Our tiling contractors can't find enough people to kneel on screed all day, so I want a mobile robot for the catalogue that spreads adhesive and lays large floor tiles. We'd build about 120 a year. It has to handle square tiles from 600 to 900 mm, up to 20 kg each, at 15 m² an hour with 600 tiles. One tiler feeds it tiles and mixed adhesive and does the cut pieces along the walls. He shouldn't have to refill more than every 20 minutes. The bed should match a 12 mm notched trowel and take its level from the rotating laser they already own. Tiles must end up within 1 mm of their neighbours, in joint and in height.

It drives itself around the site, so it must get through a doorway 900 mm wide and 2 m high with everything folded or lowered, and weigh no more than 750 kg ready for work because of the hoists. Floors can slope up to 5 degrees. It must drive on that and never tip, even with a tile held out. No mains lead: 5 hours of work on a charge, at 48 V to suit our chargers.

People will be working on the same floor, so the driving side has to follow ISO 3691-4. Expect dust, grit and wet adhesive, and a washout of everything that touches adhesive at the end of each day. Whatever holds the tile must bolt to an ISO 9409-1-80-6-M8 face, since our other tools fit that. How you build it and who makes the pieces is up to you.

The designer's answer:

**Bed first, tile second**

The machine has to comb a strip, back away from it and put the tile down without touching the ridges. So the spreader goes at one end, and something must reach over it. At 15 m² an hour a 600 tile is due every 86 s.

A 900 tile laid just clear of the spreader has its centre about 1,170 mm ahead of the chassis middle. A gantry would need fixed rails about 0.5 m past the comb, so the comb could never start near a wall. It would also need extra axes to turn and tilt the tile. I choose a six-axis arm over the rear axle, which folds away.

With the tool pointing down, the arm's first wrist axis must get 1,219 mm ahead of the shoulder and 589 mm below it, which is 1,354 mm in a straight line. Links of 785 and 840 mm give 1,625 mm, so the elbow stays bent.

The waiting tile lies between arm and spreader. Flat, a 900 tile would stick out past the spreader. On a deck sloping 36 degrees it takes 900 × cos 36° = 728 mm of length and rests on two foot rollers by its own weight. The tiler rolls it sideways to the stops, and one-way clutches in the rollers keep it from running back when the machine moves. For tiles over 750 mm the side stops screw on 150 mm further out. A 900 tile then overhangs the deck's near side by 245 mm. So does a 750 tile at the inner stops, and a 600 tile still does by 95 mm. Such an edge could strike someone, so before a tile of any size goes on, the fields of the lidars and range sensors must be set 245 mm wider on that side, which carries them past it; the machine then needs more free floor beside it.

**Holding 20 kg at arm's length**

Gripper and tile weigh about 35 kg. At 785 + 840 + 215 = 1,840 mm they load the shoulder with 630 N m. With the arm's own weight, and the tool swung outward, I estimate 1,400 N m, to be confirmed by weighing. An 11.5 N m servo on a 161:1 cycloidal reducer gives 11.5 × 161 × 0.8 = 1,480 N m. That is only 6% over an estimate, so not yet shown to be enough; a heavier arm needs a larger drive.

- Elbow: about 700 N m estimated; its motor gives 5.4 × 171 × 0.8 = 739, not the 780 rated, so the same holds.
- Wrist pitch: about 215 N m with tile, gripper and hand all at their longest levers, 240 rated.
- Wrist tilt: tile and gripper take about 180 N m, 240 rated.
- Tool turn: a 900 tile and the gripper have about 3.7 kg m² of inertia. Reaching 90 deg/s in half a second takes 12 N m, 80 rated.
- Waist: on a 5 degree slope, 1,400 × sin 5° = 122 N m, 320 rated.

The upper arm is a closed box, sand cast in A356 with 8 mm walls. At its narrowest, roughly 170 × 83 mm, 1,400 N m gives about 9 MPa, so strength isn't the limit. The forearm is a 125 × 4 mm tube in 6061, where 700 N m gives 16 MPa.

Four 75 mm suction cups hold the tile. At 0.5 bar of vacuum on a 69 mm inner diameter they pull 4 × 187 = 748 N, against 196 N of tile. They sit 440 × 396 mm apart, inside a 600 tile. The vacuum side stays powered through a safety stop.

**Not tipping**

Stretched out sideways with a tile, the arm's 1,400 N m are 143 kg m about the shoulder. The wheel line lies 0.215 m further out, which leaves 143 − 109 kg × 0.215 m = 120 kg m about it. Body and turret hold back with 551 kg × 0.26 m = 143. A 5 degree slope takes about 660 kg × 0.6 m × sin 5° = 35, more than what is left. Outriggers would get in the way of the tiles, so I limit the arm instead. The safety controller reads waist, shoulder and elbow, and keeps the wrist either within 25 degrees of straight ahead or within 550 mm of the waist axis.

Weight low down helps. The 80 kg battery sits in a belly box between the axles, and the main plate is 12 mm steel. In aluminium it would be 36 kg lighter and cost 36 × 0.26 = 9 kg m of the 23 in hand on level ground. Four 60 × 60 × 5 mm posts carry the arm's base. With 1,680 N m across their diagonal, the worst-placed post takes about 5.2 kN, or 5 MPa.

**Wheels**

After each row the machine must step sideways by one tile. With two driven wheels and castors it would have to turn, and the spreader's corners would sweep a circle nearly 1.6 m across, over fresh tiles. So all four wheels are driven and steer ±100 degrees.

On the slope, 700 kg × 9.81 × (0.087 + 0.03) = 803 N, or 22 N m a wheel. Each has 60 N m from a 20:1 gearmotor and a 3:1 spur train. If one wheel carries half the machine, turning it on the spot takes about 3,400 N × 0.8 × 0.02 m = 54 N m, and steering is rated at 100. The main wheel bearing sits inside the tyre, close under the load.

There is no springing and the tyres are solid, because the arm needs a steady base. But one wheel can lose contact on a bad screed; what that does to tipping and braking must be worked out before release, and may call for a rocking axle.

**Adhesive and level**

Notches 12 mm wide and deep on a 24 mm pitch leave an average of 6 mm. So 15 m² an hour uses 90 l, and a 35 l tank lasts 23 minutes. The tank sits under the deck, its flanks at 45 degrees to lead adhesive to the pump; if a stiff mix clings in tests, they need a vibrator. To fill it, the deck swings up on hinges and a gas spring locks it open.

Two self-locking 1 kN cylinders, 610 mm apart, carry the spreader, which weighs about 20 kg empty. Each side has a laser receiver. One lug pivots and the other is slotted by 12 mm, so the comb can tilt to follow the laser plane, by 7.5 degrees at most with 80 mm of stroke.

The spreader is 800 mm wide and its comb 784. Under a 600 tile that would spill 784 − 600 = 184 mm of bed into the next row, and a long first row would empty the tank in 18 minutes. So a 3 mm partition, held by two screws from below, shuts off the near end and leaves 600 mm, which both adhesive valves feed. The lift can go down 75 mm and the comb's tips hang at 72, so the partition ends at 76, or it would strike the floor. With the tips on the screed, adhesive can creep through that 4 mm gap and the notches beyond it, 2 mm deep on average. That is 184 × 2 = 368 mm² beside a bed of 600 × 6 = 3,600, or 10% more. For wider tiles it comes out, and its screws close their holes. Covering a 900 tile in one pass would need a spreader that no longer fits the door. So 900 − 784 = 116 mm more box and comb must screw to the near end for these tiles, where the wider sensor fields must cover it, and come off for doors. The extra load on the lift cylinders and the adhesive's way past the welded end plate have to be worked out.

**Power to the wrist, eyes on the floor**

The arm's cables rise through the hollow waist. The motor cables of the last two joints would not fit side by side through the 9 mm bore of the first tube in the wrist. Each wrist motor therefore has its own driver board, fed by two bus cores and one signal cable. Outside, conduits carry the cables past shoulder and elbow in loops.

Two safety lidars scan 170 mm above the floor, below the top of the 200 mm test body that stands for a lying person. A third watches the laying area from 460 mm, and range sensors watch the flanks from 413 mm. Whether they see a lying person there isn't shown; if not, the flanks need low lidars. Two cameras on the gripper find the neighbouring tile.

**Making 120 a year**

Frame and panels are laser-cut, bent or sawn steel. Welding pulls the frame out of true, so the wheel modules' seats and the arm's pad are milled afterwards. Tank and spreader are 304 stainless for the daily wash, with combs of 301 spring steel and plugs in the spreader's ends. The five arm and wrist castings are made in sand, round one core each, and then machined. Wheel cases are milled from 6061, with all bores in one set-up. Steering guards, elbow cover and valve box are moulded in ABS with 1 degree of draft; wrist caps and lens hoods are printed in PA12. Motors, reducers, bearings, pump and battery are bought.

Wheel modules are built on the bench, lifted in from below and bolted from above. Then come battery, pump, tank and cabinet, shell, spreader and deck, and last the arm from the waist outward. For service, two nuts and the front lidar's shelf free the spreader, once its hoses and cables are off.

**Against the brief**

- Tiles: 20 kg is within the waist's and wrist's ratings, on estimated masses; shoulder and elbow wait for the weighing. Full bedding of 900 tiles is missed: 116 mm stays bare and needs a second pass or a trowel. Under tiles between 600 and 784 mm the bed is wider than the tile; the rest spills into the next row and must be covered in time. So must what creeps under the partition beside a 600 tile.
- 15 m² an hour: to be tested. The deck holds one tile, so the tiler must keep pace.
- Refill: 23 minutes on average by calculation, or 20 if 5 l stay behind in the tank; how much really does must be measured. Missed on a long first row of tiles just over 600 mm, which is combed 784 mm wide and empties the tank in 18, or 15. Laying stops meanwhile, so a partition that adjusts to the tile is needed before release. On a long first row of 600 tiles, what creeps under the partition can bring the 23 minutes down to 21, or the 20 to 18, which would miss; that must be measured too. If the laser holds the comb 1 mm clear of the screed, 15 × 7 = 105 l an hour leave 20 minutes, or 17; the tank must then grow. For tiles it is missed: they are handed over singly, every 86 s. A 600 tile has 0.36 / 0.81 of a 900 tile's 20 kg, about 9, so 20 minutes' worth is 14 × 9 = 126 kg, and only 750 − 696 = 54 are free. Question to the buyer: do the 20 minutes mean adhesive alone? If not, a tile supply off the machine has to be worked out.
- 12 mm notches: met. Following the laser: to be tested.
- Within 1 mm: to be tested.
- Doorway: met, 808 mm over the lifting-ring screws, and about 1,520 mm high with the arm lowered in front.
- Mass: about 640 kg empty and 696 with adhesive at 1.6 kg/l, 716 with a tile. That is within 750 on estimated masses, with the spreader extension not yet counted; to be weighed.
- Slope: driving torque is met. I estimate it stands on 10 degrees within the arm's limits, all four wheels down; to be tested.
- 48 V: met. Five hours: 180 Ah at an estimated 30 A gives six; to be tested.
- ISO 3691-4: the lidars' scan height suits it; the flanks and the whole remain to be assessed.
- Tool face: met, six M8 and an 8 mm pin on an 80 mm circle.
- Dust and washing: to be tested. The vented cabinet must not be hosed.

The tightest part is the waist bearing, at an estimated 1,680 of its 1,764 N m, and only with half-second ramps on the shoulder. Weighing the arm must confirm it. A safety stop closes the brakes without ramps; that load is still to be calculated, and may call for a larger waist reducer.

**Open points**

Not yet in the model that follows:

- Spreader extension: it holds up release for 900 tiles.
- Tile supply: waits for the buyer's answer, also before release.
- Adjustable partition: needed before release, for tiles between 600 and 784 mm.
- Wider sensor fields for tiles on the deck: the range sensors, as listed, can't switch theirs, so others are needed before release.

design.py (build123d, millimetres) builds the pieces and their assembly, and ends with product, the parts list, where each made piece names the folder of its shop programs. Its other words: bodies: what moves as one, the first standing still; joins: how the copies of a body hold; joints: a tree, each at 0 in the pose drawn; stops: copies that meet at the end of a range; loops: pins that close a linkage; couples: gears, screws, belts and cables; rolls: how it runs on the floor; cables: drawn only; order: each copy with the way it comes from, and how far; show: about six seconds of the product at work; along: threaded on before the wire is fixed; carries: the load of its use; yearly: how many are made in a year; spec: the ratings, loads, sizes and flows of such a product; drives: what moves each axis; tools: tool points with their payload; tolerances: datums, sizes and fits that matter, by piece. Part 1 of 7:

FILE: design.py
"""Floor tile laying robot: four steered drive wheels, an adhesive spreader, a tile deck and a six-axis arm."""

import functools
import math
from contextlib import contextmanager

from build123d import *


X, Y, Z = Vector(1, 0, 0), Vector(0, 1, 0), Vector(0, 0, 1)
SIDES = (-1, 1)


def bolt_circle(pcd, count, z=0, start=0, centre=(0, 0)):
    """Points on a pitch circle; count is a number of even steps, or a list of angles."""
    angles = [start + 360 * k / count for k in range(count)] if isinstance(count, int) else count
    return [(centre[0] + pcd / 2 * math.cos(math.radians(a)), centre[1] + pcd / 2 * math.sin(math.radians(a)), z) for a in angles]


def grid(xs, ys, zs):
    xs, ys, zs = (v if isinstance(v, (list, tuple)) else [v] for v in (xs, ys, zs))
    return [(x, y, z) for x in xs for y in ys for z in zs]


def both(size):
    return (-size, size)


def moved(spots, by):
    return [tuple(Vector(p) + by) for p in spots]


def frame(origin, z=Z, x=None):
    return Plane(origin, x_dir=x, z_dir=z).location


# ---- Fasteners
CLEARANCE = {3: 3.4, 4: 4.5, 5: 5.5, 6: 6.6, 8: 9, 10: 11, 12: 13.5}
PITCH = {3: 0.5, 4: 0.7, 5: 0.8, 6: 1, 8: 1.25, 10: 1.5, 12: 1.75, 22: 1.5, 23: 1, 25: 1.5}
CAP_HEAD = {3: 5.5, 4: 7, 5: 8.5, 6: 10, 8: 13, 10: 16, 12: 18}
BUTTON_HEAD = {3: (5.7, 1.65), 4: (7.6, 2.2), 5: (9.5, 2.75), 6: (10.5, 3.3), 8: (14, 4.4)}
BEARINGS = {"6206": (30, 62, 16), "6005": (25, 47, 12), "6303": (17, 47, 14), "6804": (20, 32, 7), "6805": (25, 37, 7)}
BEARING_GRAMS = {"6206": 200, "6005": 80, "6303": 115, "6804": 18, "6805": 22}
WASHERS = {10: (10.5, 20, 2), 12: (13, 24, 2.5)}  # bore, outside, thickness
CLINCH = {3: (4.2, 6.3, 1.5), 4: (5.4, 7.9, 2), 5: (6.4, 8.7, 2)}  # shank, body, height
LOCK_NUT = {4: (8.08, 3.2, 5), 8: (15, 6.8, 9.2)}  # across corners, height of the hexagon, height in all
RIVET_NUT_D, RIVET_NUT_HEAD, RIVET_NUT_SINK = 7, 10, 1.5
EDGE = 0.5  # lead-in chamfer on turned edges
PRESS, SLIP, SNUG = 0.03, 0.05, 0.02  # on the shaft: interference of a press fit, play of a pilot, play of a keyed hub
SEAT_K5, SEAT_M7 = 0.01, 0.01  # a bearing's ring that turns under its load is tight: the shaft lies so far over it, or the bore so far under it
SEAT_H7, SEAT_H6, END_FLOAT = 0.02, 0.005, 0.2  # the ring that stands slides in with this play; the second bearing of a shaft floats

# ---- Chassis
FRONT, REAR, HALF_WIDTH = -465, 480, 350
CORNER_R = 80
CORNER_X, CORNER_Y = REAR - CORNER_R, HALF_WIDTH - CORNER_R
PLATE_T, FLOOR_Z = 12, 382
UNDER_Z = FLOOR_Z - PLATE_T
BAND_T, BAND_Z = 10, (278, 372)
SHEET, BEND_R = 2, 2
SKIRT_Y, SKIRT_Z, SKIRT_SEAM = HALF_WIDTH + BAND_T, (247, 342), 245
SKIRT_SCREW_Z, SKIRT_SCREWS, TAIL_SCREWS, TAIL_END_SCREWS = 326, (-410, -210, -10, 190), (256, 383), (-200, 0, 200)
BUMPER_T, BUMPER_Z, BUMPER_CAP, EDGE_LEAD = 16, (343, 370), 5, (455, -170, 350)
BELLY_X, BELLY_Z, BELLY_T, BELLY_GAP = 166, 46, 3, 1
RAIL_X, RAIL = 96, 20
BATTERY_Z = BELLY_Z + BELLY_T + RAIL
BATTERY_SCREWS = grid(both(RAIL_X), both(332), BATTERY_Z)
LIFT_RING_X, LIFT_RING_Z = 365, 302
TUBE, TUBE_WALL = 30, 3
INNER_Y = HALF_WIDTH - SHEET
TUBE_Y = INNER_Y - TUBE / 2
POST, POST_WALL, POST_X, POST_Y = 60, 5, (202, 448), 108
TOWER_Y = POST_Y + POST / 2
BASE_Z, BASE_T = 975, 20
FRONT_POST_X, UPPER_POST_X, REAR_POST_X, LUG_X = -448, 95, 381, -250
SCAN_Z, SCAN_OVER_FOOT = 170, 62  # the two low lidars hang head down, and meet a lying person, the 200 test piece of ISO 3691-4
REAR_LIDAR, LIDAR_LEAD, STIRRUP_T, LIDAR_SCREWS = (430, 0, SCAN_Z + SCAN_OVER_FOOT), (366, 56), 5, grid(0, both(48), 0)  # it hangs under the tail

# ---- Shell
RIM_Z, COVER_Z, TRAY_Z = 972, 966, 880
SEAM_X, GAP = -198, 1
CORNER_PANEL_X, CORNER_PANEL_Z, CORNER_SCREW_X, CORNER_SCREW_Z = 363, 565, 376, (392, 555)
DOOR_Y, DOOR_SCREW_Y, SHELL_SCREW_Y = 108, 93, 123
DOOR_SCREW_Z, SHELL_SCREW_Z, FOOT_SCREW_X = (430, 700, 945), (620, 925), (-110, 50)
HATCH_OUTLINE = [(-441, 415), (-220, 415), (-220, 656), (-253, 656), (-441, 524)]
HATCH_GAP, HATCH_OPEN, PIVOT_X, PIVOT_D, BUSH_BORE, BUSH_H = 2, 112, -232, 12, 8, 6
PIVOT_Z = (HATCH_OUTLINE[0][1] + HATCH_GAP, HATCH_OUTLINE[2][1] - HATCH_GAP)
LATCH_X, LATCH_Z, LATCH_SCREW = -385, 448, 72
SONAR_X, SONAR_Z, SONAR_SCREWS = (-162, 320), 413, bolt_circle(58, 8, 0, 22.5)
FRONT_SCREW_Z = (412, 470)
FRONT_SCREWS = grid(FRONT, both(TUBE_Y), FRONT_SCREW_Z)
COVER_SCREWS = [(157, -100, COVER_Z), (157, 110, COVER_Z), (157, 320, COVER_Z), (290, 153, COVER_Z), (455, 153, COVER_Z)]
ANTENNA, COVER_BLANKS = (225, 235, COVER_Z + SHEET), grid(182, (175, 220), COVER_Z + SHEET)
TRAY_SCREWS = grid(POST_X, -TOWER_Y, 905)
TRAY_BUTTON, SIDE_BUTTON = (185, -290, TRAY_Z + SHEET), (-120, HALF_WIDTH, 690)  # stop buttons within reach of the deck
SERVICE_X, SERVICE_Z, SERVICE_LAP, SERVICE_FAN = (195, 390), (625, 925), (9, 22), (292, 710)  # door in front of the drives
SERVICE_SCREWS = grid((SERVICE_X[0] + 10, SERVICE_X[1] - 10), HALF_WIDTH, (SERVICE_Z[0] - 12, SERVICE_Z[1] + 12))
STOP_BUTTON, ISOLATOR, CHARGE_SOCKET = (REAR, 0, 880), (REAR, 0, 760), (REAR, 0, 620)
RESET_BUTTON, BRAKE_SELECTOR, RELEASE_BUTTON = (REAR, -50, 830), (REAR, -45, 690), (REAR, 45, 690)  # out of the arm's way
FAN_Z, FAN_SIDE, FAN_T, OUTLET_Z = 540, 120, 25, 930
FAN_SCREWS = grid(both(52.5), both(52.5), 0)

# ---- Deck: x runs up the slope from the underside of its top edge
DECK_ANGLE, DECK_TOP_X, DECK_LENGTH, DECK_T, LIP_HEIGHT = 36, 135, 848, 10, 126
DECK = Pos(DECK_TOP_X, 0, RIM_Z) * Rot(0, -DECK_ANGLE, 0)
DECK_SCREWS, DECK_RAIL, RAIL_SCREW = (-62, -213, -496, -685), (-751, -30), -740
WINDOW_Y, DECK_WINDOW, LIP_WINDOW = (195, 330), 85, 48
ROLLER_D, ROLLER_LENGTH, ROLLER_Z, ROLLER_PITCH, PIN_D, PIN_HOLE = 20, 35, 14, 64, 6, 5.98
CHANNEL_W, CHANNEL_H, STRIP_ROLLERS = 40, 21, 11
STRIP_X, LIP_STRIP_Z, GROUP_X, GROUP_Y = (-724, -28), 98, -353, (-295, -175, 245)
STOP_BAR, STOP_BAR_T, STOP_ROLLER_X, STOP_SPINDLE, STOP_BAR_SCREWS = (-295, 165), 8, 60, 30, (-60, 10)
TILE_SWITCH, DECK_PIN = (-775, -45), (-765, STOP_BAR[1] - ROLLER_D / 2 + 4)  # pin and stop roller touch the same edge of a tile
WIDE_STOP, WIDE_PIN_X = 150, -680  # for tiles over 750, bar and pin are screwed on so much further out, and the tile's centre stays where it was
STOP_BARS, DECK_PINS = grid(STOP_BAR[0], (STOP_BAR[1], STOP_BAR[1] + WIDE_STOP), 0), [(*DECK_PIN, DECK_T), (WIDE_PIN_X, DECK_PIN[1] + WIDE_STOP, DECK_T)]
CLUTCHES, CLUTCH_LENGTH = {PIN_D: 10, 10: 14}, 12  # shaft and outside; all rollers turn only toward the stops, so a tile cannot run back off them
DRIP_GROOVES, GROOVE_W, GROOVE_DEPTH = ((-657, (-165, 80)), (-64, (-110, 280))), 12, 6  # blind, so nothing runs into the chassis
LIP_X = DECK_T - DECK_LENGTH
TILE_FOOT = LIP_X + ROLLER_Z + ROLLER_D / 2 + 2  # a tile of 600 to 900 square stands 2 clear of the lip rollers, and lifts straight past them
FOOT_SPINDLE, FOOT_ROLLERS = 40, grid(TILE_FOOT - ROLLER_D / 2, (-340, 110), DECK_T)
LEAF_T, KNUCKLE_D, HINGE_X, HINGE_SCREWS, WING_SPAN, DECK_OPEN = 3, 12, (-140, -600), both(16), both(40), 90  # the deck swings up over the far side and bares the tank
HINGE, RAIL_Z = (HALF_WIDTH + KNUCKLE_D / 2, -SHEET), -SHEET - TUBE / 2
STAY_X, STAY_FOOT, STAY_HEAD, STAY_EYE, LUG_T = -685, (300, -68), (20, -22), 12, 10
BOLT_X, BOLT_AT, BOLT_D, BOLT_STROKE, BOLT_GAP = -520, (-298, -44), 8, 8, 2  # an index plunger behind the left hatch bolts the deck down

# ---- Wheel module: z runs outward along the axle from the tyre's middle, y is up
WHEEL_X, WHEEL_Y, WHEEL_D, TYRE_W, RIM_D = 320, 260, 220, 70, 170
GEAR_MODULE, PINION_TEETH, IDLER_TEETH, WHEEL_TEETH, BACKLASH = 2.5, 18, 31, 54, 0.2
IDLER_Y = GEAR_MODULE * (WHEEL_TEETH + IDLER_TEETH) / 2
PINION_Y = IDLER_Y + GEAR_MODULE * (IDLER_TEETH + PINION_TEETH) / 2
CASE_R, CASE_Z, POCKET_Z, GEAR_Z, LID_T, LID_TOP = 85, (38, 62), 44, (45, 61), 4, 77
CASE_OUTLINE = [(CASE_R, 0), (CASE_R, 118), (55, 160), (55, 206)]
LID_CROWN = [(69, 0), (69, 112), (36, 160), (36, 192)]
LID_SCREWS = grid(both(78.5), (2, 56), CASE_Z[1]) + grid(both(46), 166, CASE_Z[1]) + bolt_circle(157, (216, 252, 288, 324), CASE_Z[1])
LID_DOWELS = grid(both(76), 100, CASE_Z[1])
LID_PLUGS = [(34, 80, LID_TOP), (-27, 74, LID_TOP), (0, -34, LID_TOP)]  # grease filler, level and drain
AXLE_BEARING_Z, AXLE_KEY_Z, AXLE_D, GEAR_HUB_Z, HUB_WEB, HUB_PCD = 0, 51, 28, 41, (-27, -15), 52  # the main bearing lies inside the tyre
CHEEK_X, CHEEK_T, CHEEK_Y, CHEEK_SCREW_Y, CHEEK_SCREW_Z = 43, 15, (134, 214), (148, 184), 29
SERVO_60 = dict(side=62, pcd=70, m=5, pilot=50, shaft=14)  # IEC 60 frame
STEER_MODULE, RING_TEETH, STEER_TEETH = 2, 80, 20
STEER_OFFSET = STEER_MODULE * (RING_TEETH + STEER_TEETH) / 2
RING_Z, RING_FACE, RING_T, RING_HUB = WHEEL_D / 2 + CHEEK_Y[1], 20, 26, 126
GUARD_BORE, GUARD_WALL, GUARD_Z, GUARD_SCREWS = 170, 3, 318, grid(both(96), 0, UNDER_Z)
HOUSING_X, HOUSING_Y, HOUSING_Z, JOURNAL_Z = 40, (STEER_OFFSET - 24, STEER_OFFSET + 30), 310, -8  # the steering pinion's housing
HOUSING_SCREWS = grid(both(33), (STEER_OFFSET - 10, STEER_OFFSET + 10), HOUSING_Z)
HOUSING_DOWELS = grid(both(33), STEER_OFFSET, UNDER_Z)
SHAFT_COLLAR, STEER_REACH, END_WASHER = 17, 45, (5.5, 18, 2)  # each pinion is drawn against its shaft's collar by an end screw
SLEW_D, SLEW_T, SLEW_INNER_PCD, SLEW_OUTER_PCD, INNER_HOLES, OUTER_HOLES = 165, 22, 97, 148, range(18, 360, 36), range(9, 360, 36)  # crossed roller ring 80 x 165 x 22, ten M5 a race
SLEW_SEAT = RING_Z + RING_T + SLEW_T
MODULES = {f"{end} {side}": Pos(sx * WHEEL_X, sy * WHEEL_Y) * Rot(0, 0, 90 + 90 * sy) for end, sx in (("front", -1), ("rear", 1)) for side, sy in (("left", -1), ("right", 1))}

# ---- Spreader
CARRIER_X, CARRIER_Y, CARRIER_Z, CARRIER_T, CARRIER_TOP_T = -546, 335, (208, 398), 10, 12
CARRIER_BOLTS = grid(FRONT, (-255, -60, 60, 255), (275, 360))
RAM_X, RAM_Y, RAM_PIN_Z, LIFT_STROKE = -524, 305, 150, (-75, 5)
PACKER, PACKER_Z, PACKER_SCREW = (25, 58, 20), (259, 372), 22  # bars between each lift cylinder and the carrier's back
EYE_W, EYE_R, CLEVIS_W, CLEVIS_PIN = 30, 14, 45.8, 50  # the clevis has 0.2 of play between its pin's washers
HIGH_LIDAR, LIDAR_PORT = (-506, 110, CARRIER_Z[1]), (FRONT, 110, 420)  # it looks out under the deck and over the gripper's frame
FRONT_LIDAR, LIDAR_ARM_Y, LIDAR_ARM_Z, SHELF_T = (-665, 0, SCAN_Z + SCAN_OVER_FOOT), 76, (256, 316), 6  # it hangs before the spreader, on two arms that reach over the beam
LIDAR_ARM_SCREWS, SHELF_SCREWS = grid(FRONT, 0, (LIDAR_ARM_Z[0] + 10, LIDAR_ARM_Z[1] - 10)), grid([FRONT_LIDAR[0] + x for x in both(18)], 0, FRONT_LIDAR[2])
LIDAR_PORTS = grid(FRONT, both(LIDAR_PORT[1]), LIDAR_PORT[2])
SPREADER_Y, END_T, BOX_T, COMB_T = 400, 5, 5, 3
BOX_SECTION = [(-655, 94), (-616, 128), (-506, 128), (-506, 92)]
BOX_TOP = BOX_SECTION[1][1]
BEAM_X, BEAM_TOP, BEAM = -596, 242, 40
RECEIVER_Y, RISER_Y, RISER_D, HOSE_Y, HOSE_Z, LOOM_X, LOOM_Y = 310, 180, 24, 22, 440, -500, 220
LOOM_WAYS = {(0, -8): 7, (-9, 3): 6, (9, 3): 6, (0, 10): 4}  # place and diameter of each cable in its grommet
COMB_Z, NOTCH, COMB_SCREW_Y = 72, 12, (-360, -180, 0, 180, 360)
SKID_SCREWS = grid((-635, -533), 0, 99)
WASH_PLUG, BEAM_SCREW_Y = (-600, 0, 116.5), 375
RUB_RAIL, RUB_RAIL_SCREWS = (370, 24, 4), (-345, -240, -110, 110, 240, 345)  # on the beam's front: half length, height and thickness

# ---- Tank, pump and electrics
TANK_X, TANK_Y, TANK_Z, TANK_THROAT, TANK_MOUTH = (-205, 136), 260, 500, 60, -20  # 35 l, two bags as mixed, stand 40 below the mouth's low edge
TANK_KNEE, TANK_FOOT_Y, TANK_END_T = TANK_Z + TANK_Y - TANK_THROAT, (150, 215), 4  # the flanks stand at 45 degrees
APRON_X, APRON_Y, APRON_RIM, MOUTH_Y, SEAL_W, SEAL_H = (-216, 136), 288, 10, 226, 12, 16  # the lid reaches past the tank, and leads what is spilt to a gutter
GUTTER_X, GUTTER_Z, DRAIN, DRAIN_D, DRAIN_END = (-247, -207), (655, 682), (-227, 105), 32, 330  # its pipe ends under the main plate
GASKET_T, GASKET_GAP = 6, 4.1  # foam, squeezed by a third
PUMP_Z, PUMP_SCREWS = 440, grid((-330, 250), both(58), FLOOR_Z)
OUTLET, OUTLET_RIM, PUMP_NOSE, COUPLING_X, NOSE_H = (-185, 114, 38), (16, 11), -364, -420, 22
BATTERY_HOLE, BATTERY_PLUG = (0, -275), (-331, 190)
CABINET_X, CABINET_Z, CABINET_DEPTH = (180, 468), (612, 932), 150
CABINET_SCREWS = grid(POST_X, TOWER_Y, (624, 920))
PANEL_T, PANEL_Z = 3, (612, 866)
DRIVE_NAMES = ("front right", "lifts", "pump", "controller", "front left", "waist", "rear left", "shoulder", "rear right", "elbow")
DRIVE_SLOTS, DRIVE_SCREW, DRIVE_DEPTH = dict(zip(DRIVE_NAMES, grid([241 + 42 * k for k in range(5)], TOWER_Y + PANEL_T, (703, 840)))), 60, 100
DRIVE_FEET, PLUGS = [(x, y, z + dz) for x, y, z in DRIVE_SLOTS.values() for dz in both(DRIVE_SCREW)], (-36, -12, 12, 36)
POWER_SCREWS = grid(POST_X, -TOWER_Y, (624, 850))
POWER_UNITS = {"contactor 1": (256, 680), "contactor 2": (318, 680), "converter": (384, 680), "safety": (402, 790)}
POST_UNITS = {"release": (POST_X[0], 680), "vacuum": (POST_X[1], 680)}  # these two are screwed through the panel into the posts
FUSES = {"main": (252, 770), "branch": (296, 770)}  # they face into the tower, where the rear door gives access
POWER_SCREW, COMPUTER, FUSE_H = 38, (345, 795), 34
FUSE_FEET = [(x, -TOWER_Y, z + dz) for x, z in FUSES.values() for dz in both(POWER_SCREW)]
UNIT_FEET = [(x, -TOWER_Y - PANEL_T, z + dz) for (x, z), span in [*((p, POWER_SCREW) for p in POWER_UNITS.values()), (COMPUTER, DRIVE_SCREW)] for dz in both(span)]
POST_FEET = [(x, -TOWER_Y - PANEL_T, z + dz) for x, z in POST_UNITS.values() for dz in both(POWER_SCREW)]
VACUUM_PUMP, RESERVOIR, RESERVOIR_BOSS, FOOT_SCREW = (-60, -200, FLOOR_Z), (-60, 200, FLOOR_Z), 100, 95

WAIST_X, WAIST_ANGLE = WHEEL_X, 8
SHOULDER_AHEAD, SHOULDER_Z, UPPER_ARM, FOREARM, WRIST_SIDE, WRIST_AHEAD = 45, 1205, 785, 840, 184, 215
UPPER_LEAN, FORE_DROOP, TOOL_PITCH, TOOL_TURN = 10.5, 23, 36, 12
WAIST_RING_D, WAIST_PCD, WAIST_FLOOR, WAIST_TOP, WAIST_CASE_PCD = 240, 258, 17, 79, 190
TABLE_Z = BASE_Z + WAIST_TOP
ZERO_PIN = (-122, -122, 0)
TABLE_U, TABLE_V, TABLE_FLOOR, TABLE_RIM = (-114, 136), -138, TABLE_Z + 22, 1096
WAIST_BOLTS = bolt_circle(184, (14, 72, 108, 166, 200, 235, 270, 305))
WAIST_MOTOR = (64, -30)
WALL_R, WALL_V, WALL_BOLTS, WALL_PINS, WALL_PIN_D = 140, (35, 75), (-88, -45, 20, 90), (-66.5, 55), 12
WALL_PIN_L, WALL_PIN_RISE = 30, 12  # each dowel stands so far out of the table, and ends below the reducer's threads
HOOD_V, HOOD_KNEE, HOOD_TOP = -250, 1161, 1305
HOOD_SCREWS, HOOD_SIDE_SCREWS = grid((-84, 20, 124), TABLE_V, 1086), (-125, -95)
GLAND_PLATE, GLAND_PLATE_SCREWS = [(WALL_V[0], 1099, 0), (WALL_V[0], 1290, 0), (27, 1290), (-160, 1121), (-139, 1099)], [(20, 1266), (-63, 1190), (-142, 1119)]
GLAND_FLANGE, GLAND_FLANGE_SCREWS = 24, grid(TABLE_U[0] - 16, WALL_V[0], (1200, 1270))  # the gland plate stays on the shoulder wall when the hood comes off
CONDUIT_PORTS, BEACON = ((-62, 1122), (-5, 1122)), (85, -162, HOOD_TOP)
SERVO_80 = dict(side=80, pcd=90, m=6, pilot=70, shaft=19, reach=35, plug=(24, 20))  # IEC 80 frame
SERVO_130 = dict(side=130, pcd=145, m=8, pilot=110, shaft=22, reach=45, plug=(30, 26))  # IEC 130 frame
SHOULDER_GEAR = dict(flange=244, pcd=220, m=10, pilot=190, output=150, out_pcd=116, out_m=12)  # cycloidal size 110
ELBOW_GEAR = dict(flange=190, pcd=175, m=8, pilot=160, output=124, out_pcd=92, out_m=10)  # cycloidal size 80
SERVO_LENGTH, PLUG_BACK = {"Waist": 190, "Shoulder": 225, "Elbow": 165}, 46
SHOULDER_RATIO, ELBOW_RATIO, WAVE_RATIOS = 161, 171, (160, 100)
GEAR_SEAT, GEAR_FLANGE, GEAR_PILOT, ARM_FACE = 75, 22, 20, 120
ARM_NEAR, ARM_FAR, ARM_WALL, ARM_HUB, DRAFT = 124, 207, 8, 142, 1.5
ARM_HEADS, ARM_WINDOW, ARM_COVER_PCD, ARM_PIN = (130, 122), 170, 186, 30
PIN_SLOT_PLAY, PIN_SLOT_RUN, PIN_SLOT_DEPTH = 0.1, 1, 18  # the pilot centres each hub, and its dowels lie in radial slots
ARM_CLAMPS, ARM_PLUGS = ((45, 279), (4, 548)), ((25, 201), (24, 176), (-50, 195), (35, 655), (31, 627), (32, 586), (43, 490))
ARM_SEAMS, SEAM_W, SEAM_DEPTH = (((52, 640), (56, 140)), ((-2, 500), (-8, 135))), 2, 0.6  # two fine lines down the near face
CONDUIT_D, TOP_CONDUIT_D, GLAND_BORE, ARM_PORTS = 26, 29, 19, ((0, -5), (1, 48))  # head and angle of each conduit gland
ELBOW_R, ELBOW_BACK, ELBOW_WEB, ELBOW_NECK, ELBOW_PCD, ELBOW_COVER = 102, -70, (-10, 5), 134, 156, -186
ELBOW_LOBES, ELBOW_LOBE_R, ELBOW_SEAT = ((52, -110), (-36, -110)), 48, 167
ELBOW_SCREWS = [(-52, 78), (64, 69), (-72, -106), (88, -114)]
ELBOW_THROAT, SEAL_CARRIER_D, SEAL_CARRIER_Z, INPUT_SEAL = 152, 158, (40, 47), (33, 45, 7)  # a wall shuts the elbow's grease in at the reducer
EYE_X, EYE_Y, ELBOW_PORT, COVER_WALL, COVER_SPACER, MOULD_DRAFT = 104, 94, (0, -129), 3.5, 70, 1
BRACKET_T, BRACKET_W, BRACKET_Y, BRACKET_SCREWS = 3, 56, -152, grid(both(18), -134, ELBOW_BACK)  # the conduit stays on the housing when the cover comes off
ELBOW_MOTOR_TURN, SOCKET_RISE, SOCKET_NOSE, PLUG_LENGTH = 50, 17, 15, 70  # the motor is turned so that its angled socket points at the conduit
FORE_D, FORE_WALL, WRIST_PCD, HOLDERS, HOLDER_HEIGHT = 125, 4, 145, (300, 588), 132
BARREL_D, BARREL_Z, BARREL_WALL, NECK_D, NECK_X, SEAT_Z = 162, (-82, 89), 8, 156, 92, 52
SMALL_BARREL_D, SMALL_NECK_D, NECK_BLEND, SMALL_SEAT_Z, SLANT_Z, SLANT = 128, 104, 14, 53, -74, 18
CAP_SCREWS, SMALL_CAP_SCREWS = (50, 130, 230, 310), (90, 180, 270)
WAVE_32 = dict(flange=138, pcd=125, m=6, pilot=113, output=84, out_pcd=58, out_m=8, face=40, cup=80)  # strain wave size 32
WAVE_25 = dict(flange=107, pcd=96, m=5, pilot=86, output=64, out_pcd=36, out_m=6, face=36, cup=62)  # strain wave size 25
WAVE_FLANGE, WAVE_PILOT, CAN_FLANGE, CAN_D, CAN_END, LEDGE_BORE = 12, 10, 20, 84, -76, 85
STATOR_D, STATOR_Z, FRONT_BEARING_Z, REAR_BEARING_Z, END_PLATE_Z, BOARD_Z = 69, (-70, -28), -24, -79, -86, -116
WAVE_SPRING_H, WAVE_SPRING_T, WAVE_SPRING_BITE = 2, 0.4, 0.2  # fitted height, strip, and how far it is drawn into the end plate
END_PCD, BRAKE_PCD, BOARD_PCD, BOARD_D, BOARD_HOLE, BOARD_T = 76.5, 56, 73, 82, 14, 1.6
BOARD_PLUGS = {"bus in": (0, 20), "bus out": (5, -20), "motor": (-22.5, 0), "brake": (0, 32), "encoder": (3, -33), "signal in": (24, -20), "signal out": (31, -14)}  # all face the cap
BOARD_LEADS = {"motor": (150, 4), "brake": (90, 2), "encoder": (276, 2)}  # angle and diameter of each lead, which lies in a notch of the board's edge
PHASES, SHAFT_END, SHAFT_FLATS, FLATS_PLAY = (-29, 0), 18, 16, 0.15  # the motor's leads; the rotor shaft's ends, their width across flats and its play
LINK_FLANGE_D, LINK_FLANGE_T, LINK_SCREWS = 140, 14, 8
CABLE_TUBE_D, CABLE_TUBE_WALL, ROTOR_BORE, ROTOR_END = 10, 0.5, 12, BOARD_Z + 5
TOOL_Z, TOOL_PCD, TOOL_D, TOOL_RECESS = 108, 80, 100, (50, 6)  # ISO 9409-1-80-6-M8
V_RING_SECTION, V_RING_BODY, V_RING_FITTED = 7, 7.9, 10.5  # V-110A, for shafts of 105 to 115

# ---- Gripper: z runs from the tool flange toward the tile
HUB, HUB_T, STRUT_D, STRUT_TOP, STRUT_FOOT = 166, 10, 32, (52, 50), (195, 175)
GRIP_Z, GRIP_T, GRIP_X, GRIP_Y = 364, 6, 245, 228
CUP_X, CUP_Y, CUP_D, BLOCK_H, ISOLATOR_H, CUP_HOLDER_H, CUP_H = 220, 198, 75, 40, 20, 36, 22
TILE_Z = GRIP_Z + GRIP_T + BLOCK_H + ISOLATOR_H + CUP_HOLDER_H + CUP_H
VIBRATORS, VIBRATOR_GAP = grid(both(146), both(128), GRIP_Z), 4  # the cups draw in by 5, and so press each foot 1 into its isolator
NETWORK_SWITCH, SWITCH_SCREW = (20, 92, GRIP_Z), 42
VALVE_BOX, VALVE_BOX_H, VALVE_PORT, CAMERA_PORT, CAMERA_PORT_D = ((145, 100), (100, 150)), 84, (108, -68), (108, 20), 22
VALVE_BOX_SCREWS = grid(both(VALVE_BOX[0][0] + 6), both(60), GRIP_Z)
OUTRIGGER_T, OUTRIGGER_SCREWS = 8, grid(70, (-70, -22, 22, 70), 0)
CAMERAS, CAMERA_Z, RANGE_FINDER, HOOD_Z, SHROUD, HOOD_SCREW_X = ((308, -172), (262, 172)), 52, (262, 100), 128, 54, -19
PLUG_WAY, SOCKET_H, CAMERA_BOSS, CABLE_CLIP = 22, 12, (-15, 31), (234, -165, -OUTRIGGER_T)  # an M12 plug passes through outrigger and block

TURRET = Pos(WAIST_X, 0, 0) * Rot(0, 0, WAIST_ANGLE)
SHOULDER = TURRET * frame((-SHOULDER_AHEAD, 0, SHOULDER_Z), Y, -X)  # x ahead, y up, z along the axis
UPPER = SHOULDER * Rot(0, 0, -UPPER_LEAN)
FORE = UPPER * Pos(0, UPPER_ARM) * Rot(0, 0, UPPER_LEAN - FORE_DROOP)
WRIST_4 = FORE * Pos(FOREARM, 0)  # each wrist housing: z toward its output, its neck toward -x
PITCHED = WRIST_4 * Rot(0, 0, FORE_DROOP - TOOL_PITCH)
WRIST_5 = PITCHED * frame((0, 0, WRIST_SIDE), X, Z)
WRIST_6 = PITCHED * frame((WRIST_AHEAD, 0, WRIST_SIDE), -Y, X)
TOOL = WRIST_6 * Pos(0, 0, TOOL_Z) * Rot(0, 0, TOOL_TURN)

STEEL, DC01, C45, STAINLESS, TROWEL_STEEL = "mild steel S235", "steel DC01", "steel C45", "stainless steel 304", "stainless spring steel 301"
AL_6061, AL_5052, AL_CAST = "aluminium 6061-T6", "aluminium 5052-H32", "aluminium A356"
BLUE, GREY, LIGHT_GREY, BLACK, YELLOW = "#38b6f5 paint", "#45484d paint", "#a9abaf paint", "#1c1c1e paint", "#f5a800 paint"

PIECES, BUILDING = {}, []


# ---------------------------------------------------------------- Features
def listed(name, entry, build):
    """Enters a piece in the parts list; a bought one notes its threads as they are drawn."""
    @functools.cache
    def make():
        BUILDING.append(entry)
        part = build()
        BUILDING.pop()
        return part
    make.piece, PIECES[name] = name, entry
    return make


def title(build):
    return build.__name__.removeprefix("make_").replace("_", " ").capitalize()


def made(material, finish):
    return lambda build: listed(title(build), {"folder": build.__name__.removeprefix("make_"), "material": material, "finish": finish}, build)


def bought(what, finish, grams, material="steel", **more):
    return lambda build: listed(title(build), {"bought": what, "finish": finish, "grams": grams, "material": material, **more}, build)


def pegs(spots, way, d, length, mode=Mode.ADD):
    with Locations(*[frame(p, way) for p in spots]):
        Cylinder(d / 2, length, align=(Align.CENTER, Align.CENTER, Align.MIN), mode=mode)


def holes(spots, way, d, depth):
    pegs(spots, way, d, depth, Mode.SUBTRACT)


def clearance(spots, way, m, depth, sink=0):
    """Clearance holes for M screws, counterbored by sink."""
    holes(spots, way, CLEARANCE[m], depth)
    if sink:
        holes(spots, way, CAP_HEAD[m] + 1, sink)


def countersunk(spots, way, m, depth):
    """Holes for ISO 10642 screws."""
    holes(spots, way, CLEARANCE[m], depth)
    with Locations(*[frame(p, way) for p in spots]):
        Cone(1.12 * m, m / 2, 0.62 * m, align=(Align.CENTER, Align.CENTER, Align.MIN), mode=Mode.SUBTRACT)


def rivet_holes(spots, way, wall):
    """Holes for countersunk M5 rivet nuts."""
    holes(spots, way, RIVET_NUT_D, wall)
    with Locations(*[frame(p, way) for p in spots]):
        Cone(RIVET_NUT_HEAD / 2, RIVET_NUT_D / 2, RIVET_NUT_SINK, align=(Align.CENTER, Align.CENTER, Align.MIN), mode=Mode.SUBTRACT)


def thread(spots, way, m, length, male):
    if BUILDING and "bought" in BUILDING[-1]:
        BUILDING[-1].setdefault("threads", []).extend({"male": male, "d": m, "pitch": PITCH[m], "from": list(p), "to": list(Vector(p) + way * length)} for p in spots)


def tapped(spots, way, m, depth):
    holes(spots, way, m, depth)
    thread(spots, way, m, depth, False)


def stud(spot, way, m, length):
    pegs([spot], way, m, length)
    thread([spot], way, m, length, True)


def block(xs, ys, zs, mode=Mode.ADD):
    with Locations((min(xs), min(ys), min(zs))):
        Box(*(max(v) - min(v) for v in (xs, ys, zs)), align=Align.MIN, mode=mode)


def outline(points, r=0):
    """A face through points (x, y) or (x, y, corner radius)."""
    with BuildSketch(mode=Mode.PRIVATE) as sketch:
        flat = [p[:2] for p in points]
        turning = sum(a[0] * b[1] - a[1] * b[0] for a, b in zip(flat, flat[1:] + flat[:1]))
        Polygon(*(flat if turning > 0 else flat[::-1]), align=None)
        for p in points:
            if radius := p[2] if len(p) > 2 else r:
                fillet(sketch.vertices().sort_by_distance((p[0], p[1], 0))[0], radius)
    return sketch.sketch


def rectangle(xs, ys, r=0):
    return outline([(xs[0], ys[0]), (xs[1], ys[0]), (xs[1], ys[1]), (xs[0], ys[1])], r)


def prism(sketch, axis, span, mode=Mode.ADD):
    """Extrudes a sketch along an axis over span. Its x and y are (y, z) for "x", (x, z) for "y" and (x, y) for "z"."""
    plane, way = {"x": (Plane.YZ, X), "y": (Plane.XZ, Y), "z": (Plane.XY, Z)}[axis]
    extrude(Pos(way * min(span)) * (plane * sketch), max(span) - min(span), dir=way, mode=mode)


def turned(*steps, edge=EDGE, mode=Mode.ADD):
    """Revolves a profile of (diameter, z) points about z, with its outside edges broken."""
    corners = [Vector(d / 2, z) for d, z in steps]
    if sum(a.cross(b).Z for a, b in zip(corners, corners[1:] + corners[:1])) < 0:
        corners.reverse()
    points = []
    for a, b, c in zip(corners[-1:] + corners[:-1], corners, corners[1:] + corners[:1]):
        size = min(edge, 0.4 * (b - a).length, 0.4 * (c - b).length)
        square = (b - a).normalized().cross((c - b).normalized()).Z > 0.99
        points += [b + (a - b).normalized() * size, b + (c - b).normalized() * size] if square and b.X and size > 0.15 else [b]
    revolve(Plane.XZ * outline([(p.X, p.Y) for p in points]), Axis.Z, mode=mode)


def ring(bore, d, z0, z1, **how):
    turned((bore, z0), (d, z0), (d, z1), (bore, z1), **how)


def bent(points, t, r=None):
    """Section of a sheet: one face runs through points, the metal lies to their left, and r is the inside radius."""
    r, line = r or t, [Vector(p) for p in points]
    left = [Z.cross(b - a).normalized() for a, b in zip(line, line[1:])]
    face, back = [], []
    for p, a, b in zip(line, left[:1] + left, left + left[-1:]):
        q, turn = p + (a + b) * (t / (1 + a.dot(b))), a.cross(b).Z
        radii = (0, 0) if abs(turn) < 1e-6 else (r + t, r) if turn > 0 else (r, r + t)
        face.append((p.X, p.Y, radii[0]))
        back.append((q.X, q.Y, radii[1]))
    return outline(face + back[::-1])


def tube(w, h, wall, axis, span):
    """Hollow section with round corners, centred on an axis."""
    prism(rectangle(both(w / 2), both(h / 2), 1.5 * wall), axis, span)
    prism(rectangle(both(w / 2 - wall), both(h / 2 - wall), 0.5 * wall), axis, span, Mode.SUBTRACT)


def beyond(point, normal):
    """Cuts away all that lies on the normal's side of a plane."""
    pegs([point], Vector(normal), 4000, 2000, Mode.SUBTRACT)


def teeth(module, count):
    """Involute spur gear, 20 degrees, with a tooth on +x."""
    pitch_r, pressure = module * count / 2, math.radians(20)
    base, tip, root = pitch_r * math.cos(pressure), pitch_r + module, pitch_r - 1.25 * module
    involute = lambda a: math.tan(a) - a
    half = lambda r: (math.pi * module / 2 - BACKLASH) / (2 * pitch_r) + involute(pressure) - involute(math.acos(min(base / r, 1)))
    start = max(base, root + 0.35 * module)
    flank = [(r, half(r)) for r in (start + (tip - start) * k / 4 for k in range(5))]
    foot = half(start) + 0.16 * module / root
    at = lambda r, a: (r * math.cos(a), r * math.sin(a))
    edges = []
    for k in range(count):
        a, step = 2 * math.pi * k / count, 2 * math.pi / count
        rising, falling = ([at(r, a + s * h) for r, h in flank] for s in SIDES)
        edges += [Edge.make_line(at(root, a - foot), rising[0]), Edge.make_spline([Vector(p) for p in rising]), Edge.make_three_point_arc(rising[-1], at(tip, a), falling[-1]),
                  Edge.make_spline([Vector(p) for p in falling[::-1]]), Edge.make_line(falling[0], at(root, a + foot)), Edge.make_line(at(root, a + foot), at(root, a + step - foot))]
    return Face(Wire(edges))


def key_top(shaft):
    """Width of the ISO 773 key for a shaft, and its height over the axis."""
    width, proud = (5, 2) if shaft <= 17 else (6, 2.5) if shaft <= 22 else (8, 3)
    return width, shaft / 2 + proud


def keyway(shaft, span):
    width, top = key_top(shaft)
    block((0, top + 0.3), both(width / 2), span, Mode.SUBTRACT)


# ---------------------------------------------------------------- Standard parts
@functools.cache
def screw(kind, m, length):
    standard = {"Cap": "ISO4762", "Button": "ISO7380", "Countersunk": "ISO10642"}[kind]

    def build():
        with BuildPart() as part:
            shank = [(0, -length), (0.8 * m, -length), (m, 0.1 * m - length)]
            if kind == "Cap":
                d, top = CAP_HEAD[m], m
                head = [(m, 0), (d, 0), (d, 0.9 * top), (d - 0.2 * m, top)]
            elif kind == "Button":
                d, top = BUTTON_HEAD[m]
                head = [(m, 0), (d, 0), (d, 0.15 * top), (0.8 * d, 0.62 * top), (0.5 * d, top)]
            else:
                top, head = 0, [(m, -0.62 * m), (2.24 * m, 0)]
            turned(*shank, *head, (0, top), edge=0)
            prism(outline([p[:2] for p in bolt_circle(0.96 * m if kind == "Cap" else 0.7 * m, 6)]), "z", (top - 0.4 * m, top), Mode.SUBTRACT)
        return part.part
    return listed(f"{kind} screw M{m}x{length}", {"bought": f"{standard} M{m}x{length}"}, build)


@functools.cache
def dowel(d, length, grooved):
    """A pin whose grooves stand proud over the span grooved; they are drawn as a plain band."""
    def build():
        with BuildPart() as part:
            ring(0, d, 0, length, edge=0.1 * d)
            ring(0, d + 0.08, *grooved, edge=0)
        return part.part
    return listed(f"Grooved pin {d}x{length}", {"bought": f"grooved pin ISO 8741 {d}x{length}", "finish": "stainless steel", "material": "stainless steel 303", "grams": round(0.0062 * d * d * length, 1)}, build)


@functools.cache
def plain_pin(d, length):
    def build():
        with BuildPart() as part:
            ring(0, d + 0.012, 0, length, edge=0.1 * d)
        return part.part
    return listed(f"Dowel pin {d}x{length}", {"bought": f"hardened dowel pin ISO 8734 {d} m6 x {length}", "finish": "stainless steel", "material": "stainless steel 420", "grams": round(0.0061 * d * d * length, 1)}, build)


@functools.cache
def washer(m):
    bore, d, t = WASHERS[m]

    def build():
        with BuildPart() as part:
            ring(bore, d, 0, t, edge=0)
        return part.part
    return listed(f"Hard washer M{m}", {"bought": f"ISO7089 M{m}"}, build)


@functools.cache
def shoulder_screw(length, fit="f9"):
    d = {"f9": 9.96, "h8": 9.99}[fit]  # a roller clutch needs h8 to grip

    def build():
        with BuildPart() as part:
            turned((0, 0), (d, 0), (d, length), (16, length), (16, length + 7), (0, length + 7), edge=0.3)
            prism(outline([p[:2] for p in bolt_circle(5.8, 6)]), "z", (length + 3, length + 7), Mode.SUBTRACT)
            stud((0, 0, 0), -Z, 8, 13)
        return part.part
    return listed(f"Shoulder screw 10x{length}", {"bought": f"shoulder screw ISO 7379 10x{length}, M8, shoulder {fit}", "finish": "steel", "material": "steel", "grams": round(14 + 0.62 * length)}, build)


@functools.cache
def lock_nut(m):
    across, body, height = LOCK_NUT[m]

    def build():
        with BuildPart() as part:
            prism(outline([p[:2] for p in bolt_circle(across, 6)]), "z", (0, body))
            ring(0, 0.81 * across, body, height)
            holes([(0, 0, 0)], Z, m, height)
        return part.part
    return listed(f"Lock nut M{m}", {"bought": f"ISO10511 M{m}"}, build)


@functools.cache
def clinch_nut(m):
    shank, body, height = CLINCH[m]

    def build():
        with BuildPart() as part:
            turned((m, -0.9), (shank, -0.9), (shank, 0), (body, 0), (body, height), (m, height), edge=0)
        return part.part
    return listed(f"Clinch nut M{m}", {"bought": f"CLINCH M{m}"}, build)


@bought("blind rivet nut M5, countersunk, knurled, 7 x 13.5", "zinc steel", 2)
def make_rivet_nut():
    with BuildPart() as nut:  # the bulge that setting raises behind the wall is left off
        turned((5.3, 0), (RIVET_NUT_HEAD, 0), (RIVET_NUT_D, -RIVET_NUT_SINK), (RIVET_NUT_D, -13.5), (0, -13.5), (0, -6), (5.3, -6), edge=0)
        tapped([(0, 0, -6)], -Z, 5, 7.5)
    return nut.part


GREASE_THREAD, GREASE_WAY = 10, 5  # depth of a grease port's M6, and the bore behind it


def grease_ports(ports, wall):
    """Ports are (place, outward direction); the lower one fills and drains, the upper one vents."""
    for spot, out in ports:
        tapped([spot], -out, 6, min(GREASE_THREAD, wall))
        holes([spot], -out, GREASE_WAY, wall)


def radial(r, angle, z):
    out = Vector(math.cos(math.radians(angle)), math.sin(math.radians(angle)), 0)
    return out * r + Z * z, out


@bought("grease nipple DIN 71412 A, M6", "zinc steel", 3)
def make_grease_nipple():
    with BuildPart() as nipple:
        prism(outline([p[:2] for p in bolt_circle(8, 6)]), "z", (0, 3))
        turned((0, 3), (4.5, 3), (4.5, 5.5), (6.5, 7), (6.5, 8), (4, 9.5), (0, 9.5), edge=0)
        stud((0, 0, 0), -Z, 6, 5.5)
    return nipple.part


@bought("screw plug M6 x 6, hexagon socket, with thread sealant", "blackened steel", 1)
def make_vent_plug():
    with BuildPart() as plug:
        stud((0, 0, 0), -Z, 6, 6)
        prism(outline([p[:2] for p in bolt_circle(3.4, 6)]), "z", (-3, 0), Mode.SUBTRACT)
    return plug.part


def grommet_body(hole, wall):
    turned((0, -2), (hole + 3, -2), (hole + 3, 0), (hole, 0), (hole, wall), (hole + 6, wall), (hole + 6, wall + 2), (0, wall + 2))


@functools.cache
def grommet(hole, wall):
    def build():
        with BuildPart() as part:
            grommet_body(hole, wall)
            holes([(0, 0, -2)], Z, round(0.8 * hole), wall + 4)
        return part.part
    return listed(f"Grommet {hole}x{wall}", {"bought": f"open grommet for a {hole} hole in a {wall} mm wall", "finish": "black rubber", "material": "rubber EPDM", "grams": round(0.0005 * hole ** 2 * (wall + 8))}, build)


@functools.cache
def bearing(number, which):
    bore, d, width = BEARINGS[number]
    split = round(bore + 0.32 * (d - bore), 1)

    def build():
        with BuildPart() as part:  # the row of balls is a plain ridge in its groove
            seat, race = (bore, split) if which == "inner" else (d, split + 0.2)
            turned((seat, 0), (race, 0), (race, width / 2 - 1.5), (race + 3, width / 2), (race, width / 2 + 1.5), (race, width), (seat, width), edge=0.3)
        return part.part
    grams = round(BEARING_GRAMS[number] * (0.35 if which == "inner" else 0.65))
    return listed(f"Bearing {number} {which}", {"bought": f"sealed ball bearing {number}-2RS C3", "finish": "steel", "material": "steel", "grams": grams}, build)


def servo_case(side, pcd, m, pilot, shaft, length, plug, angled, **_):
    """Servo motor behind its flange on z = 0, shaft toward -z: winding, brake, encoder cap and the keyed socket of its hybrid cable."""
    corners, cap, relief = bolt_circle(pcd, 4, 10, 45), length - 28, CAP_HEAD[m] / 2 + 2.5
    block(both(side / 2), both(side / 2), (0, cap))
    pegs([(0, 0, 0)], Z, pcd + 20, cap, Mode.INTERSECT)
    for x, y, _ in corners:
        prism(rectangle((x - math.copysign(relief, x), math.copysign(side, x)), (y - math.copysign(relief, y), math.copysign(side, y)), 2), "z", (10, length), Mode.SUBTRACT)
    ring(0, 0.75 * side, cap, length, edge=3)
    ring(0, pilot - SLIP, -3, 0)
    clearance(corners, -Z, m, 10)
    if angled:
        block(both(SOCKET_NOSE - 2), (0, side / 2 + SOCKET_RISE + 13), [length - PLUG_BACK + z for z in both(13)])
        stud((SOCKET_NOSE - 2, side / 2 + SOCKET_RISE, length - PLUG_BACK), X, 23, 12)
    else:
        pegs([(0, 0, length - PLUG_BACK)], Y, plug[0], side / 2 + plug[1])
    turned((0, -3), (shaft + 0.1, -3), (shaft + 0.1, 15), (side / 2 + 1, 15), (side / 2 + 1, cap - 40), (0, cap - 40), edge=0, mode=Mode.SUBTRACT)


def servo_rotor(side, shaft, m, length, reach, **_):
    """Keyed shaft with a DIN 332 centre thread."""
    width, top = key_top(shaft)
    turned((0, -reach), (shaft - 0.02, -reach), (shaft - 0.02, 15.1), (side / 2, 15.1), (side / 2, length - 68.1), (0, length - 68.1))
    block((0, top), both(width / 2), (2 - reach, -8))
    tapped([(0, 0, -reach)], Z, m, 16)


# ---------------------------------------------------------------- Wheel modules
def round_ended(half):
    """Outline of the drop case: a half circle about the axle, and a mirrored flank above it."""
    r = half[0][0]
    side = [(r, 0, 0), *((x, y, 10) for x, y in half[1:])]
    with BuildSketch(mode=Mode.PRIVATE) as sketch:
        add(outline(side + [(-x, y, c) for x, y, c in side[::-1]]))
        Circle(r)
    return sketch.sketch


GEARBOX_SCREWS = bolt_circle(SERVO_60["pcd"], 4, 0, 45)
CHEEK_SCREWS = grid(both(CHEEK_X), CHEEK_SCREW_Y, CASE_Z[1])
RING_SCREWS = grid(both(CHEEK_X), both(CHEEK_SCREW_Z), RING_T)


@made(AL_6061, "aluminium")
def make_drop_case():
    back, face = CASE_Z
    with BuildPart() as case:
        prism(round_ended(CASE_OUTLINE), "z", CASE_Z)
        pegs([(0, 0, back)], -Z, 84, back - AXLE_BEARING_Z + 3)  # bearing boss
        holes([(0, 0, POCKET_Z)], Z, GEAR_MODULE * (WHEEL_TEETH + 2) + 5, face)
        holes([(0, IDLER_Y, POCKET_Z)], Z, GEAR_MODULE * (IDLER_TEETH + 2) + 5, face)
        prism(rectangle(both(33), (PINION_Y - 33, PINION_Y + 33), 8), "z", (POCKET_Z, face), Mode.SUBTRACT)
        holes([(0, 0, AXLE_BEARING_Z)], Z, BEARINGS["6206"][1] + SEAT_H7, face)
        holes([(0, 0, AXLE_BEARING_Z)], -Z, 54, 3)
        holes([(0, IDLER_Y, 0)], Z, 12, face)
        holes([(0, PINION_Y, 0)], Z, SERVO_60["pilot"], face)
        countersunk(moved(GEARBOX_SCREWS, Vector(0, PINION_Y, POCKET_Z)), -Z, 5, 6)
        clearance(CHEEK_SCREWS, -Z, 8, face - back, 9)
        tapped(LID_SCREWS, -Z, 5, 15)
        holes(LID_DOWELS, -Z, 4, 10)
    return case.part

@made(AL_6061, "aluminium")
def make_drop_case_lid():
    face = CASE_Z[1]
    with BuildPart() as lid:
        prism(round_ended(CASE_OUTLINE), "z", (face, face + LID_T))
        prism(round_ended(LID_CROWN), "z", (face, LID_TOP))
        holes([(0, 0, face)], Z, BEARINGS["6005"][1] + SEAT_H7, BEARINGS["6005"][2] + END_FLOAT)
        holes([(0, 0, face)], Z, 40, BEARINGS["6005"][2] + 1)
        holes([(0, IDLER_Y, face)], Z, BEARINGS["6303"][0], 9)
        holes([(0, PINION_Y, face)], Z, 22, 6)  # room for the pinion's end screw
        clearance(LID_SCREWS, Z, 5, LID_T)
        holes(LID_DOWELS, Z, 4, LID_T)
        tapped(LID_PLUGS, -Z, 6, LID_TOP - face)
    return lid.part


@made(AL_6061, "aluminium")
def make_fork_cheek():
    with BuildPart() as cheek:
        prism(outline([(CHEEK_Y[0], CASE_Z[0]), (CHEEK_Y[1], CASE_Z[0]), (CHEEK_Y[1], -CASE_Z[0]), (CHEEK_Y[1] - 30, -CASE_Z[0]), (CHEEK_Y[0], 5)]), "x", both(CHEEK_T / 2))
        tapped(grid(0, CHEEK_SCREW_Y, CASE_Z[0]), -Z, 8, 20)
        tapped(grid(0, CHEEK_Y[1], both(CHEEK_SCREW_Z)), -Y, 8, 18)
    return cheek.part


KEY_W, KEY_TOP = key_top(AXLE_D)
KEY_L, KEY_H = 18, 7


@made(C45, "blackened steel")
def make_axle():
    (main, _, width), (outer, _, end), web = BEARINGS["6206"], BEARINGS["6005"], HUB_WEB[1]
    with BuildPart() as axle:
        turned((0, web - 8), (30 - SLIP, web - 8), (30 - SLIP, web), (70, web), (70, web + 10), (38, web + 10), (38, AXLE_BEARING_Z), (main + SEAT_K5, AXLE_BEARING_Z), (main + SEAT_K5, AXLE_BEARING_Z + width - 0.5),
               (AXLE_D + PRESS, AXLE_BEARING_Z + width - 0.5), (AXLE_D + PRESS, CASE_Z[1] - 0.5), (outer + SEAT_K5, CASE_Z[1] - 0.5), (outer + SEAT_K5, CASE_Z[1] + end), (0, CASE_Z[1] + end))
        tapped(bolt_circle(HUB_PCD, 4, web, 45), Z, 8, 10)
        with BuildSketch(Plane.YZ.offset(KEY_TOP - KEY_H)), Locations((0, AXLE_KEY_Z)):
            SlotOverall(KEY_L - PRESS, KEY_W - PRESS, 90)
        extrude(amount=KEY_H, mode=Mode.SUBTRACT)
    return axle.part


@made(C45, "blackened steel")
def make_axle_spacer():
    with BuildPart() as spacer:
        ring(AXLE_D + 0.1, 38, AXLE_BEARING_Z + BEARINGS["6206"][2], GEAR_HUB_Z)
    return spacer.part


@bought(f"parallel key ISO 773 A {KEY_W}x{KEY_H}x{KEY_L}", "steel", 7)
def make_axle_key():
    with BuildPart() as key:
        with BuildSketch(Plane.YZ.offset(KEY_TOP - KEY_H)):
            SlotOverall(KEY_L, KEY_W, 90)
        extrude(amount=KEY_H)
    return key.part


@made(AL_6061, "aluminium")
def make_wheel_hub():
    half, (low, high) = TYRE_W / 2 - 2, HUB_WEB
    with BuildPart() as hub:
        turned((30, low), (RIM_D - 16, low), (RIM_D - 16, -half), (RIM_D, -half), (RIM_D, half), (RIM_D - 16, half), (RIM_D - 16, high), (30, high))
        clearance(bolt_circle(HUB_PCD, 4, low, 45), Z, 8, high - low)
    return hub.part


@bought("solid rubber tyre 220 x 70, treaded, for bonding to a 170 rim", "#26282b rubber", 1900, "rubber NR")
def make_tyre():
    half = TYRE_W / 2
    with BuildPart() as tyre:
        revolve(Plane.XZ * outline([(RIM_D / 2 + SLIP, -half), (WHEEL_D / 2, -half, 8), (WHEEL_D / 2, half, 8), (RIM_D / 2 + SLIP, half)]), Axis.Z)
        for side in SIDES:
            with PolarLocations(WHEEL_D / 2, 24, 7.5 + 3.75 * side), Locations(Pos(0, 0, side * 22) * Rot(side * 20, 0, 0)):
                Box(10, 4, 34, mode=Mode.SUBTRACT)
    return tyre.part


@made(C45, "blackened steel")
def make_wheel_gear():
    with BuildPart() as gear:
        prism(teeth(GEAR_MODULE, WHEEL_TEETH), "z", GEAR_Z)
        pegs([(0, 0, GEAR_HUB_Z)], Z, 44, GEAR_Z[0] - GEAR_HUB_Z)
        pegs([(0, 0, GEAR_Z[1])], Z, 32, CASE_Z[1] - GEAR_Z[1])
        holes([(0, 0, GEAR_HUB_Z)], Z, AXLE_D, CASE_Z[1])
        keyway(AXLE_D, (GEAR_HUB_Z, CASE_Z[1]))
    return gear.part


IDLER_BEARING_Z = GEAR_Z[0] + 2


@made(C45, "blackened steel")
def make_idler_gear():
    with BuildPart() as gear:
        prism(teeth(GEAR_MODULE, IDLER_TEETH), "z", GEAR_Z)
        holes([(0, 0, IDLER_BEARING_Z)], Z, BEARINGS["6303"][1] - SEAT_M7, 20)
        holes([(0, 0, GEAR_Z[0])], Z, 40, 20)
    return gear.part


@made(C45, "blackened steel")
def make_idler_pin():
    bore, top = BEARINGS["6303"][0], IDLER_BEARING_Z + BEARINGS["6303"][2]
    with BuildPart() as pin:
        turned((0, CASE_Z[0]), (12 + PRESS, CASE_Z[0]), (12 + PRESS, POCKET_Z), (24, POCKET_Z), (24, IDLER_BEARING_Z), (bore - SEAT_H6, IDLER_BEARING_Z), (bore - SEAT_H6, top), (bore - SLIP, top + 1), (bore - SLIP, CASE_Z[1] + 7), (0, CASE_Z[1] + 7))
    return pin.part


@bought("shim ring DIN 988 17 x 24 x 0.5", "steel", 1)
def make_idler_shim():
    with BuildPart() as shim:  # between the bearing's inner ring and the lid, which it keeps the gear off
        ring(BEARINGS["6303"][0] + 0.1, 24, 0, 0.5, edge=0)
    return shim.part


@made(C45, "blackened steel")
def make_drive_pinion():
    with BuildPart() as gear:
        prism(teeth(GEAR_MODULE, PINION_TEETH), "z", GEAR_Z)
        holes([(0, 0, GEAR_Z[0])], Z, SERVO_60["shaft"], 20)
        keyway(SERVO_60["shaft"], GEAR_Z)
    return gear.part


def keyed_shaft(root, collar, end):
    """Output shaft of a 60 frame gearbox: a collar, a key and a DIN 332 centre thread."""
    (width, top), d, out = key_top(SERVO_60["shaft"]), SERVO_60["shaft"] - SNUG, math.copysign(1, end - root)
    turned((0, root), (SHAFT_COLLAR, root), (SHAFT_COLLAR, collar), (d, collar), (d, end), (0, end), edge=0.3)
    block((0, top), both(width / 2 - SNUG), (collar + out, end - out))
    tapped([(0, 0, end)], Z * -out, 5, 14)


@bought("washer ISO 7094 M5, 18 x 2", "steel", 4)
def make_end_washer():
    with BuildPart() as disc:
        ring(*END_WASHER[:2], 0, END_WASHER[2], edge=0)
    return disc.part


DRIVE_MOTOR = "right-angle planetary gear servo motor 48 V 400 W 20:1 with brake and encoder"
STEER_MOTOR = "planetary gear servo motor 48 V 200 W 50:1 with absolute encoder"
OCTAGON = [(x * s, y * s) for s in (1, -1) for x, y in ((30, -20), (30, 20), (20, 30), (-20, 30))]


@bought(DRIVE_MOTOR, "black paint", 3600)
def make_drive_motor():
    half = SERVO_60["side"] / 2
    with BuildPart() as motor:
        block(both(half), both(half), (-half, CASE_Z[0]))
        pegs([(0, half, 0)], Y, 60, 75)
        prism(outline(OCTAGON), "y", (half + 75, half + 190))
        pegs([(0, half + 190, 0)], Y, 50, 25)
        pegs([(0, half + 215, 0)], Y, 20, 12)
        ring(0, SERVO_60["pilot"] - SLIP, CASE_Z[0], CASE_Z[0] + 3)
        holes([(0, 0, 0)], Z, SHAFT_COLLAR + 0.1, 50)
        tapped(moved(GEARBOX_SCREWS, Z * CASE_Z[0]), -Z, 5, 14)
    return motor.part


@bought(DRIVE_MOTOR, "steel", 75)
def make_drive_motor_shaft():
    with BuildPart() as shaft:
        keyed_shaft(0.1, GEAR_Z[0], GEAR_Z[1] - 0.5)
    return shaft.part


@bought(STEER_MOTOR, "black paint", 2400)
def make_steering_motor():
    half = SERVO_60["side"] / 2
    with BuildPart() as motor:
        prism(rectangle(both(half), both(half), 4), "z", (0, 18))
        ring(0, 60, 18, 80)
        prism(outline(OCTAGON), "z", (80, 160))
        ring(0, 50, 160, 182, edge=2)
        pegs([(0, 0, 182)], Z, 20, 8)
        ring(0, SERVO_60["pilot"] - SLIP, -3, 0)
        holes([(0, 0, -3)], Z, SHAFT_COLLAR + 0.1, 43)
        tapped(GEARBOX_SCREWS, Z, 5, 14)
    return motor.part


STEER_HUB_Z, STEER_END_Z = RING_FACE + 22, FLOOR_Z - STEER_REACH - RING_Z - 0.5  # in the pinion: its face on the collar, and the seat of the end washer


@bought(STEER_MOTOR, "steel", 105)
def make_steering_motor_shaft():
    with BuildPart() as shaft:
        keyed_shaft(39.9, RING_Z + STEER_HUB_Z - FLOOR_Z, -STEER_REACH)
    return shaft.part


@made(C45, "blackened steel")
def make_steering_pinion():
    with BuildPart() as gear:
        prism(teeth(STEER_MODULE, STEER_TEETH), "z", (0, RING_FACE))
        pegs([(0, 0, RING_FACE)], Z, 30, STEER_HUB_Z - RING_FACE)
        pegs([(0, 0, 0)], -Z, 28, 1)
        pegs([(0, 0, JOURNAL_Z)], Z, BEARINGS["6805"][0] + SEAT_K5, -JOURNAL_Z)
        holes([(0, 0, JOURNAL_Z)], Z, SERVO_60["shaft"], 60)
        holes([(0, 0, STEER_END_Z)], -Z, END_WASHER[1] + 2, 30)
        keyway(SERVO_60["shaft"], (JOURNAL_Z, STEER_HUB_Z))
    return gear.part
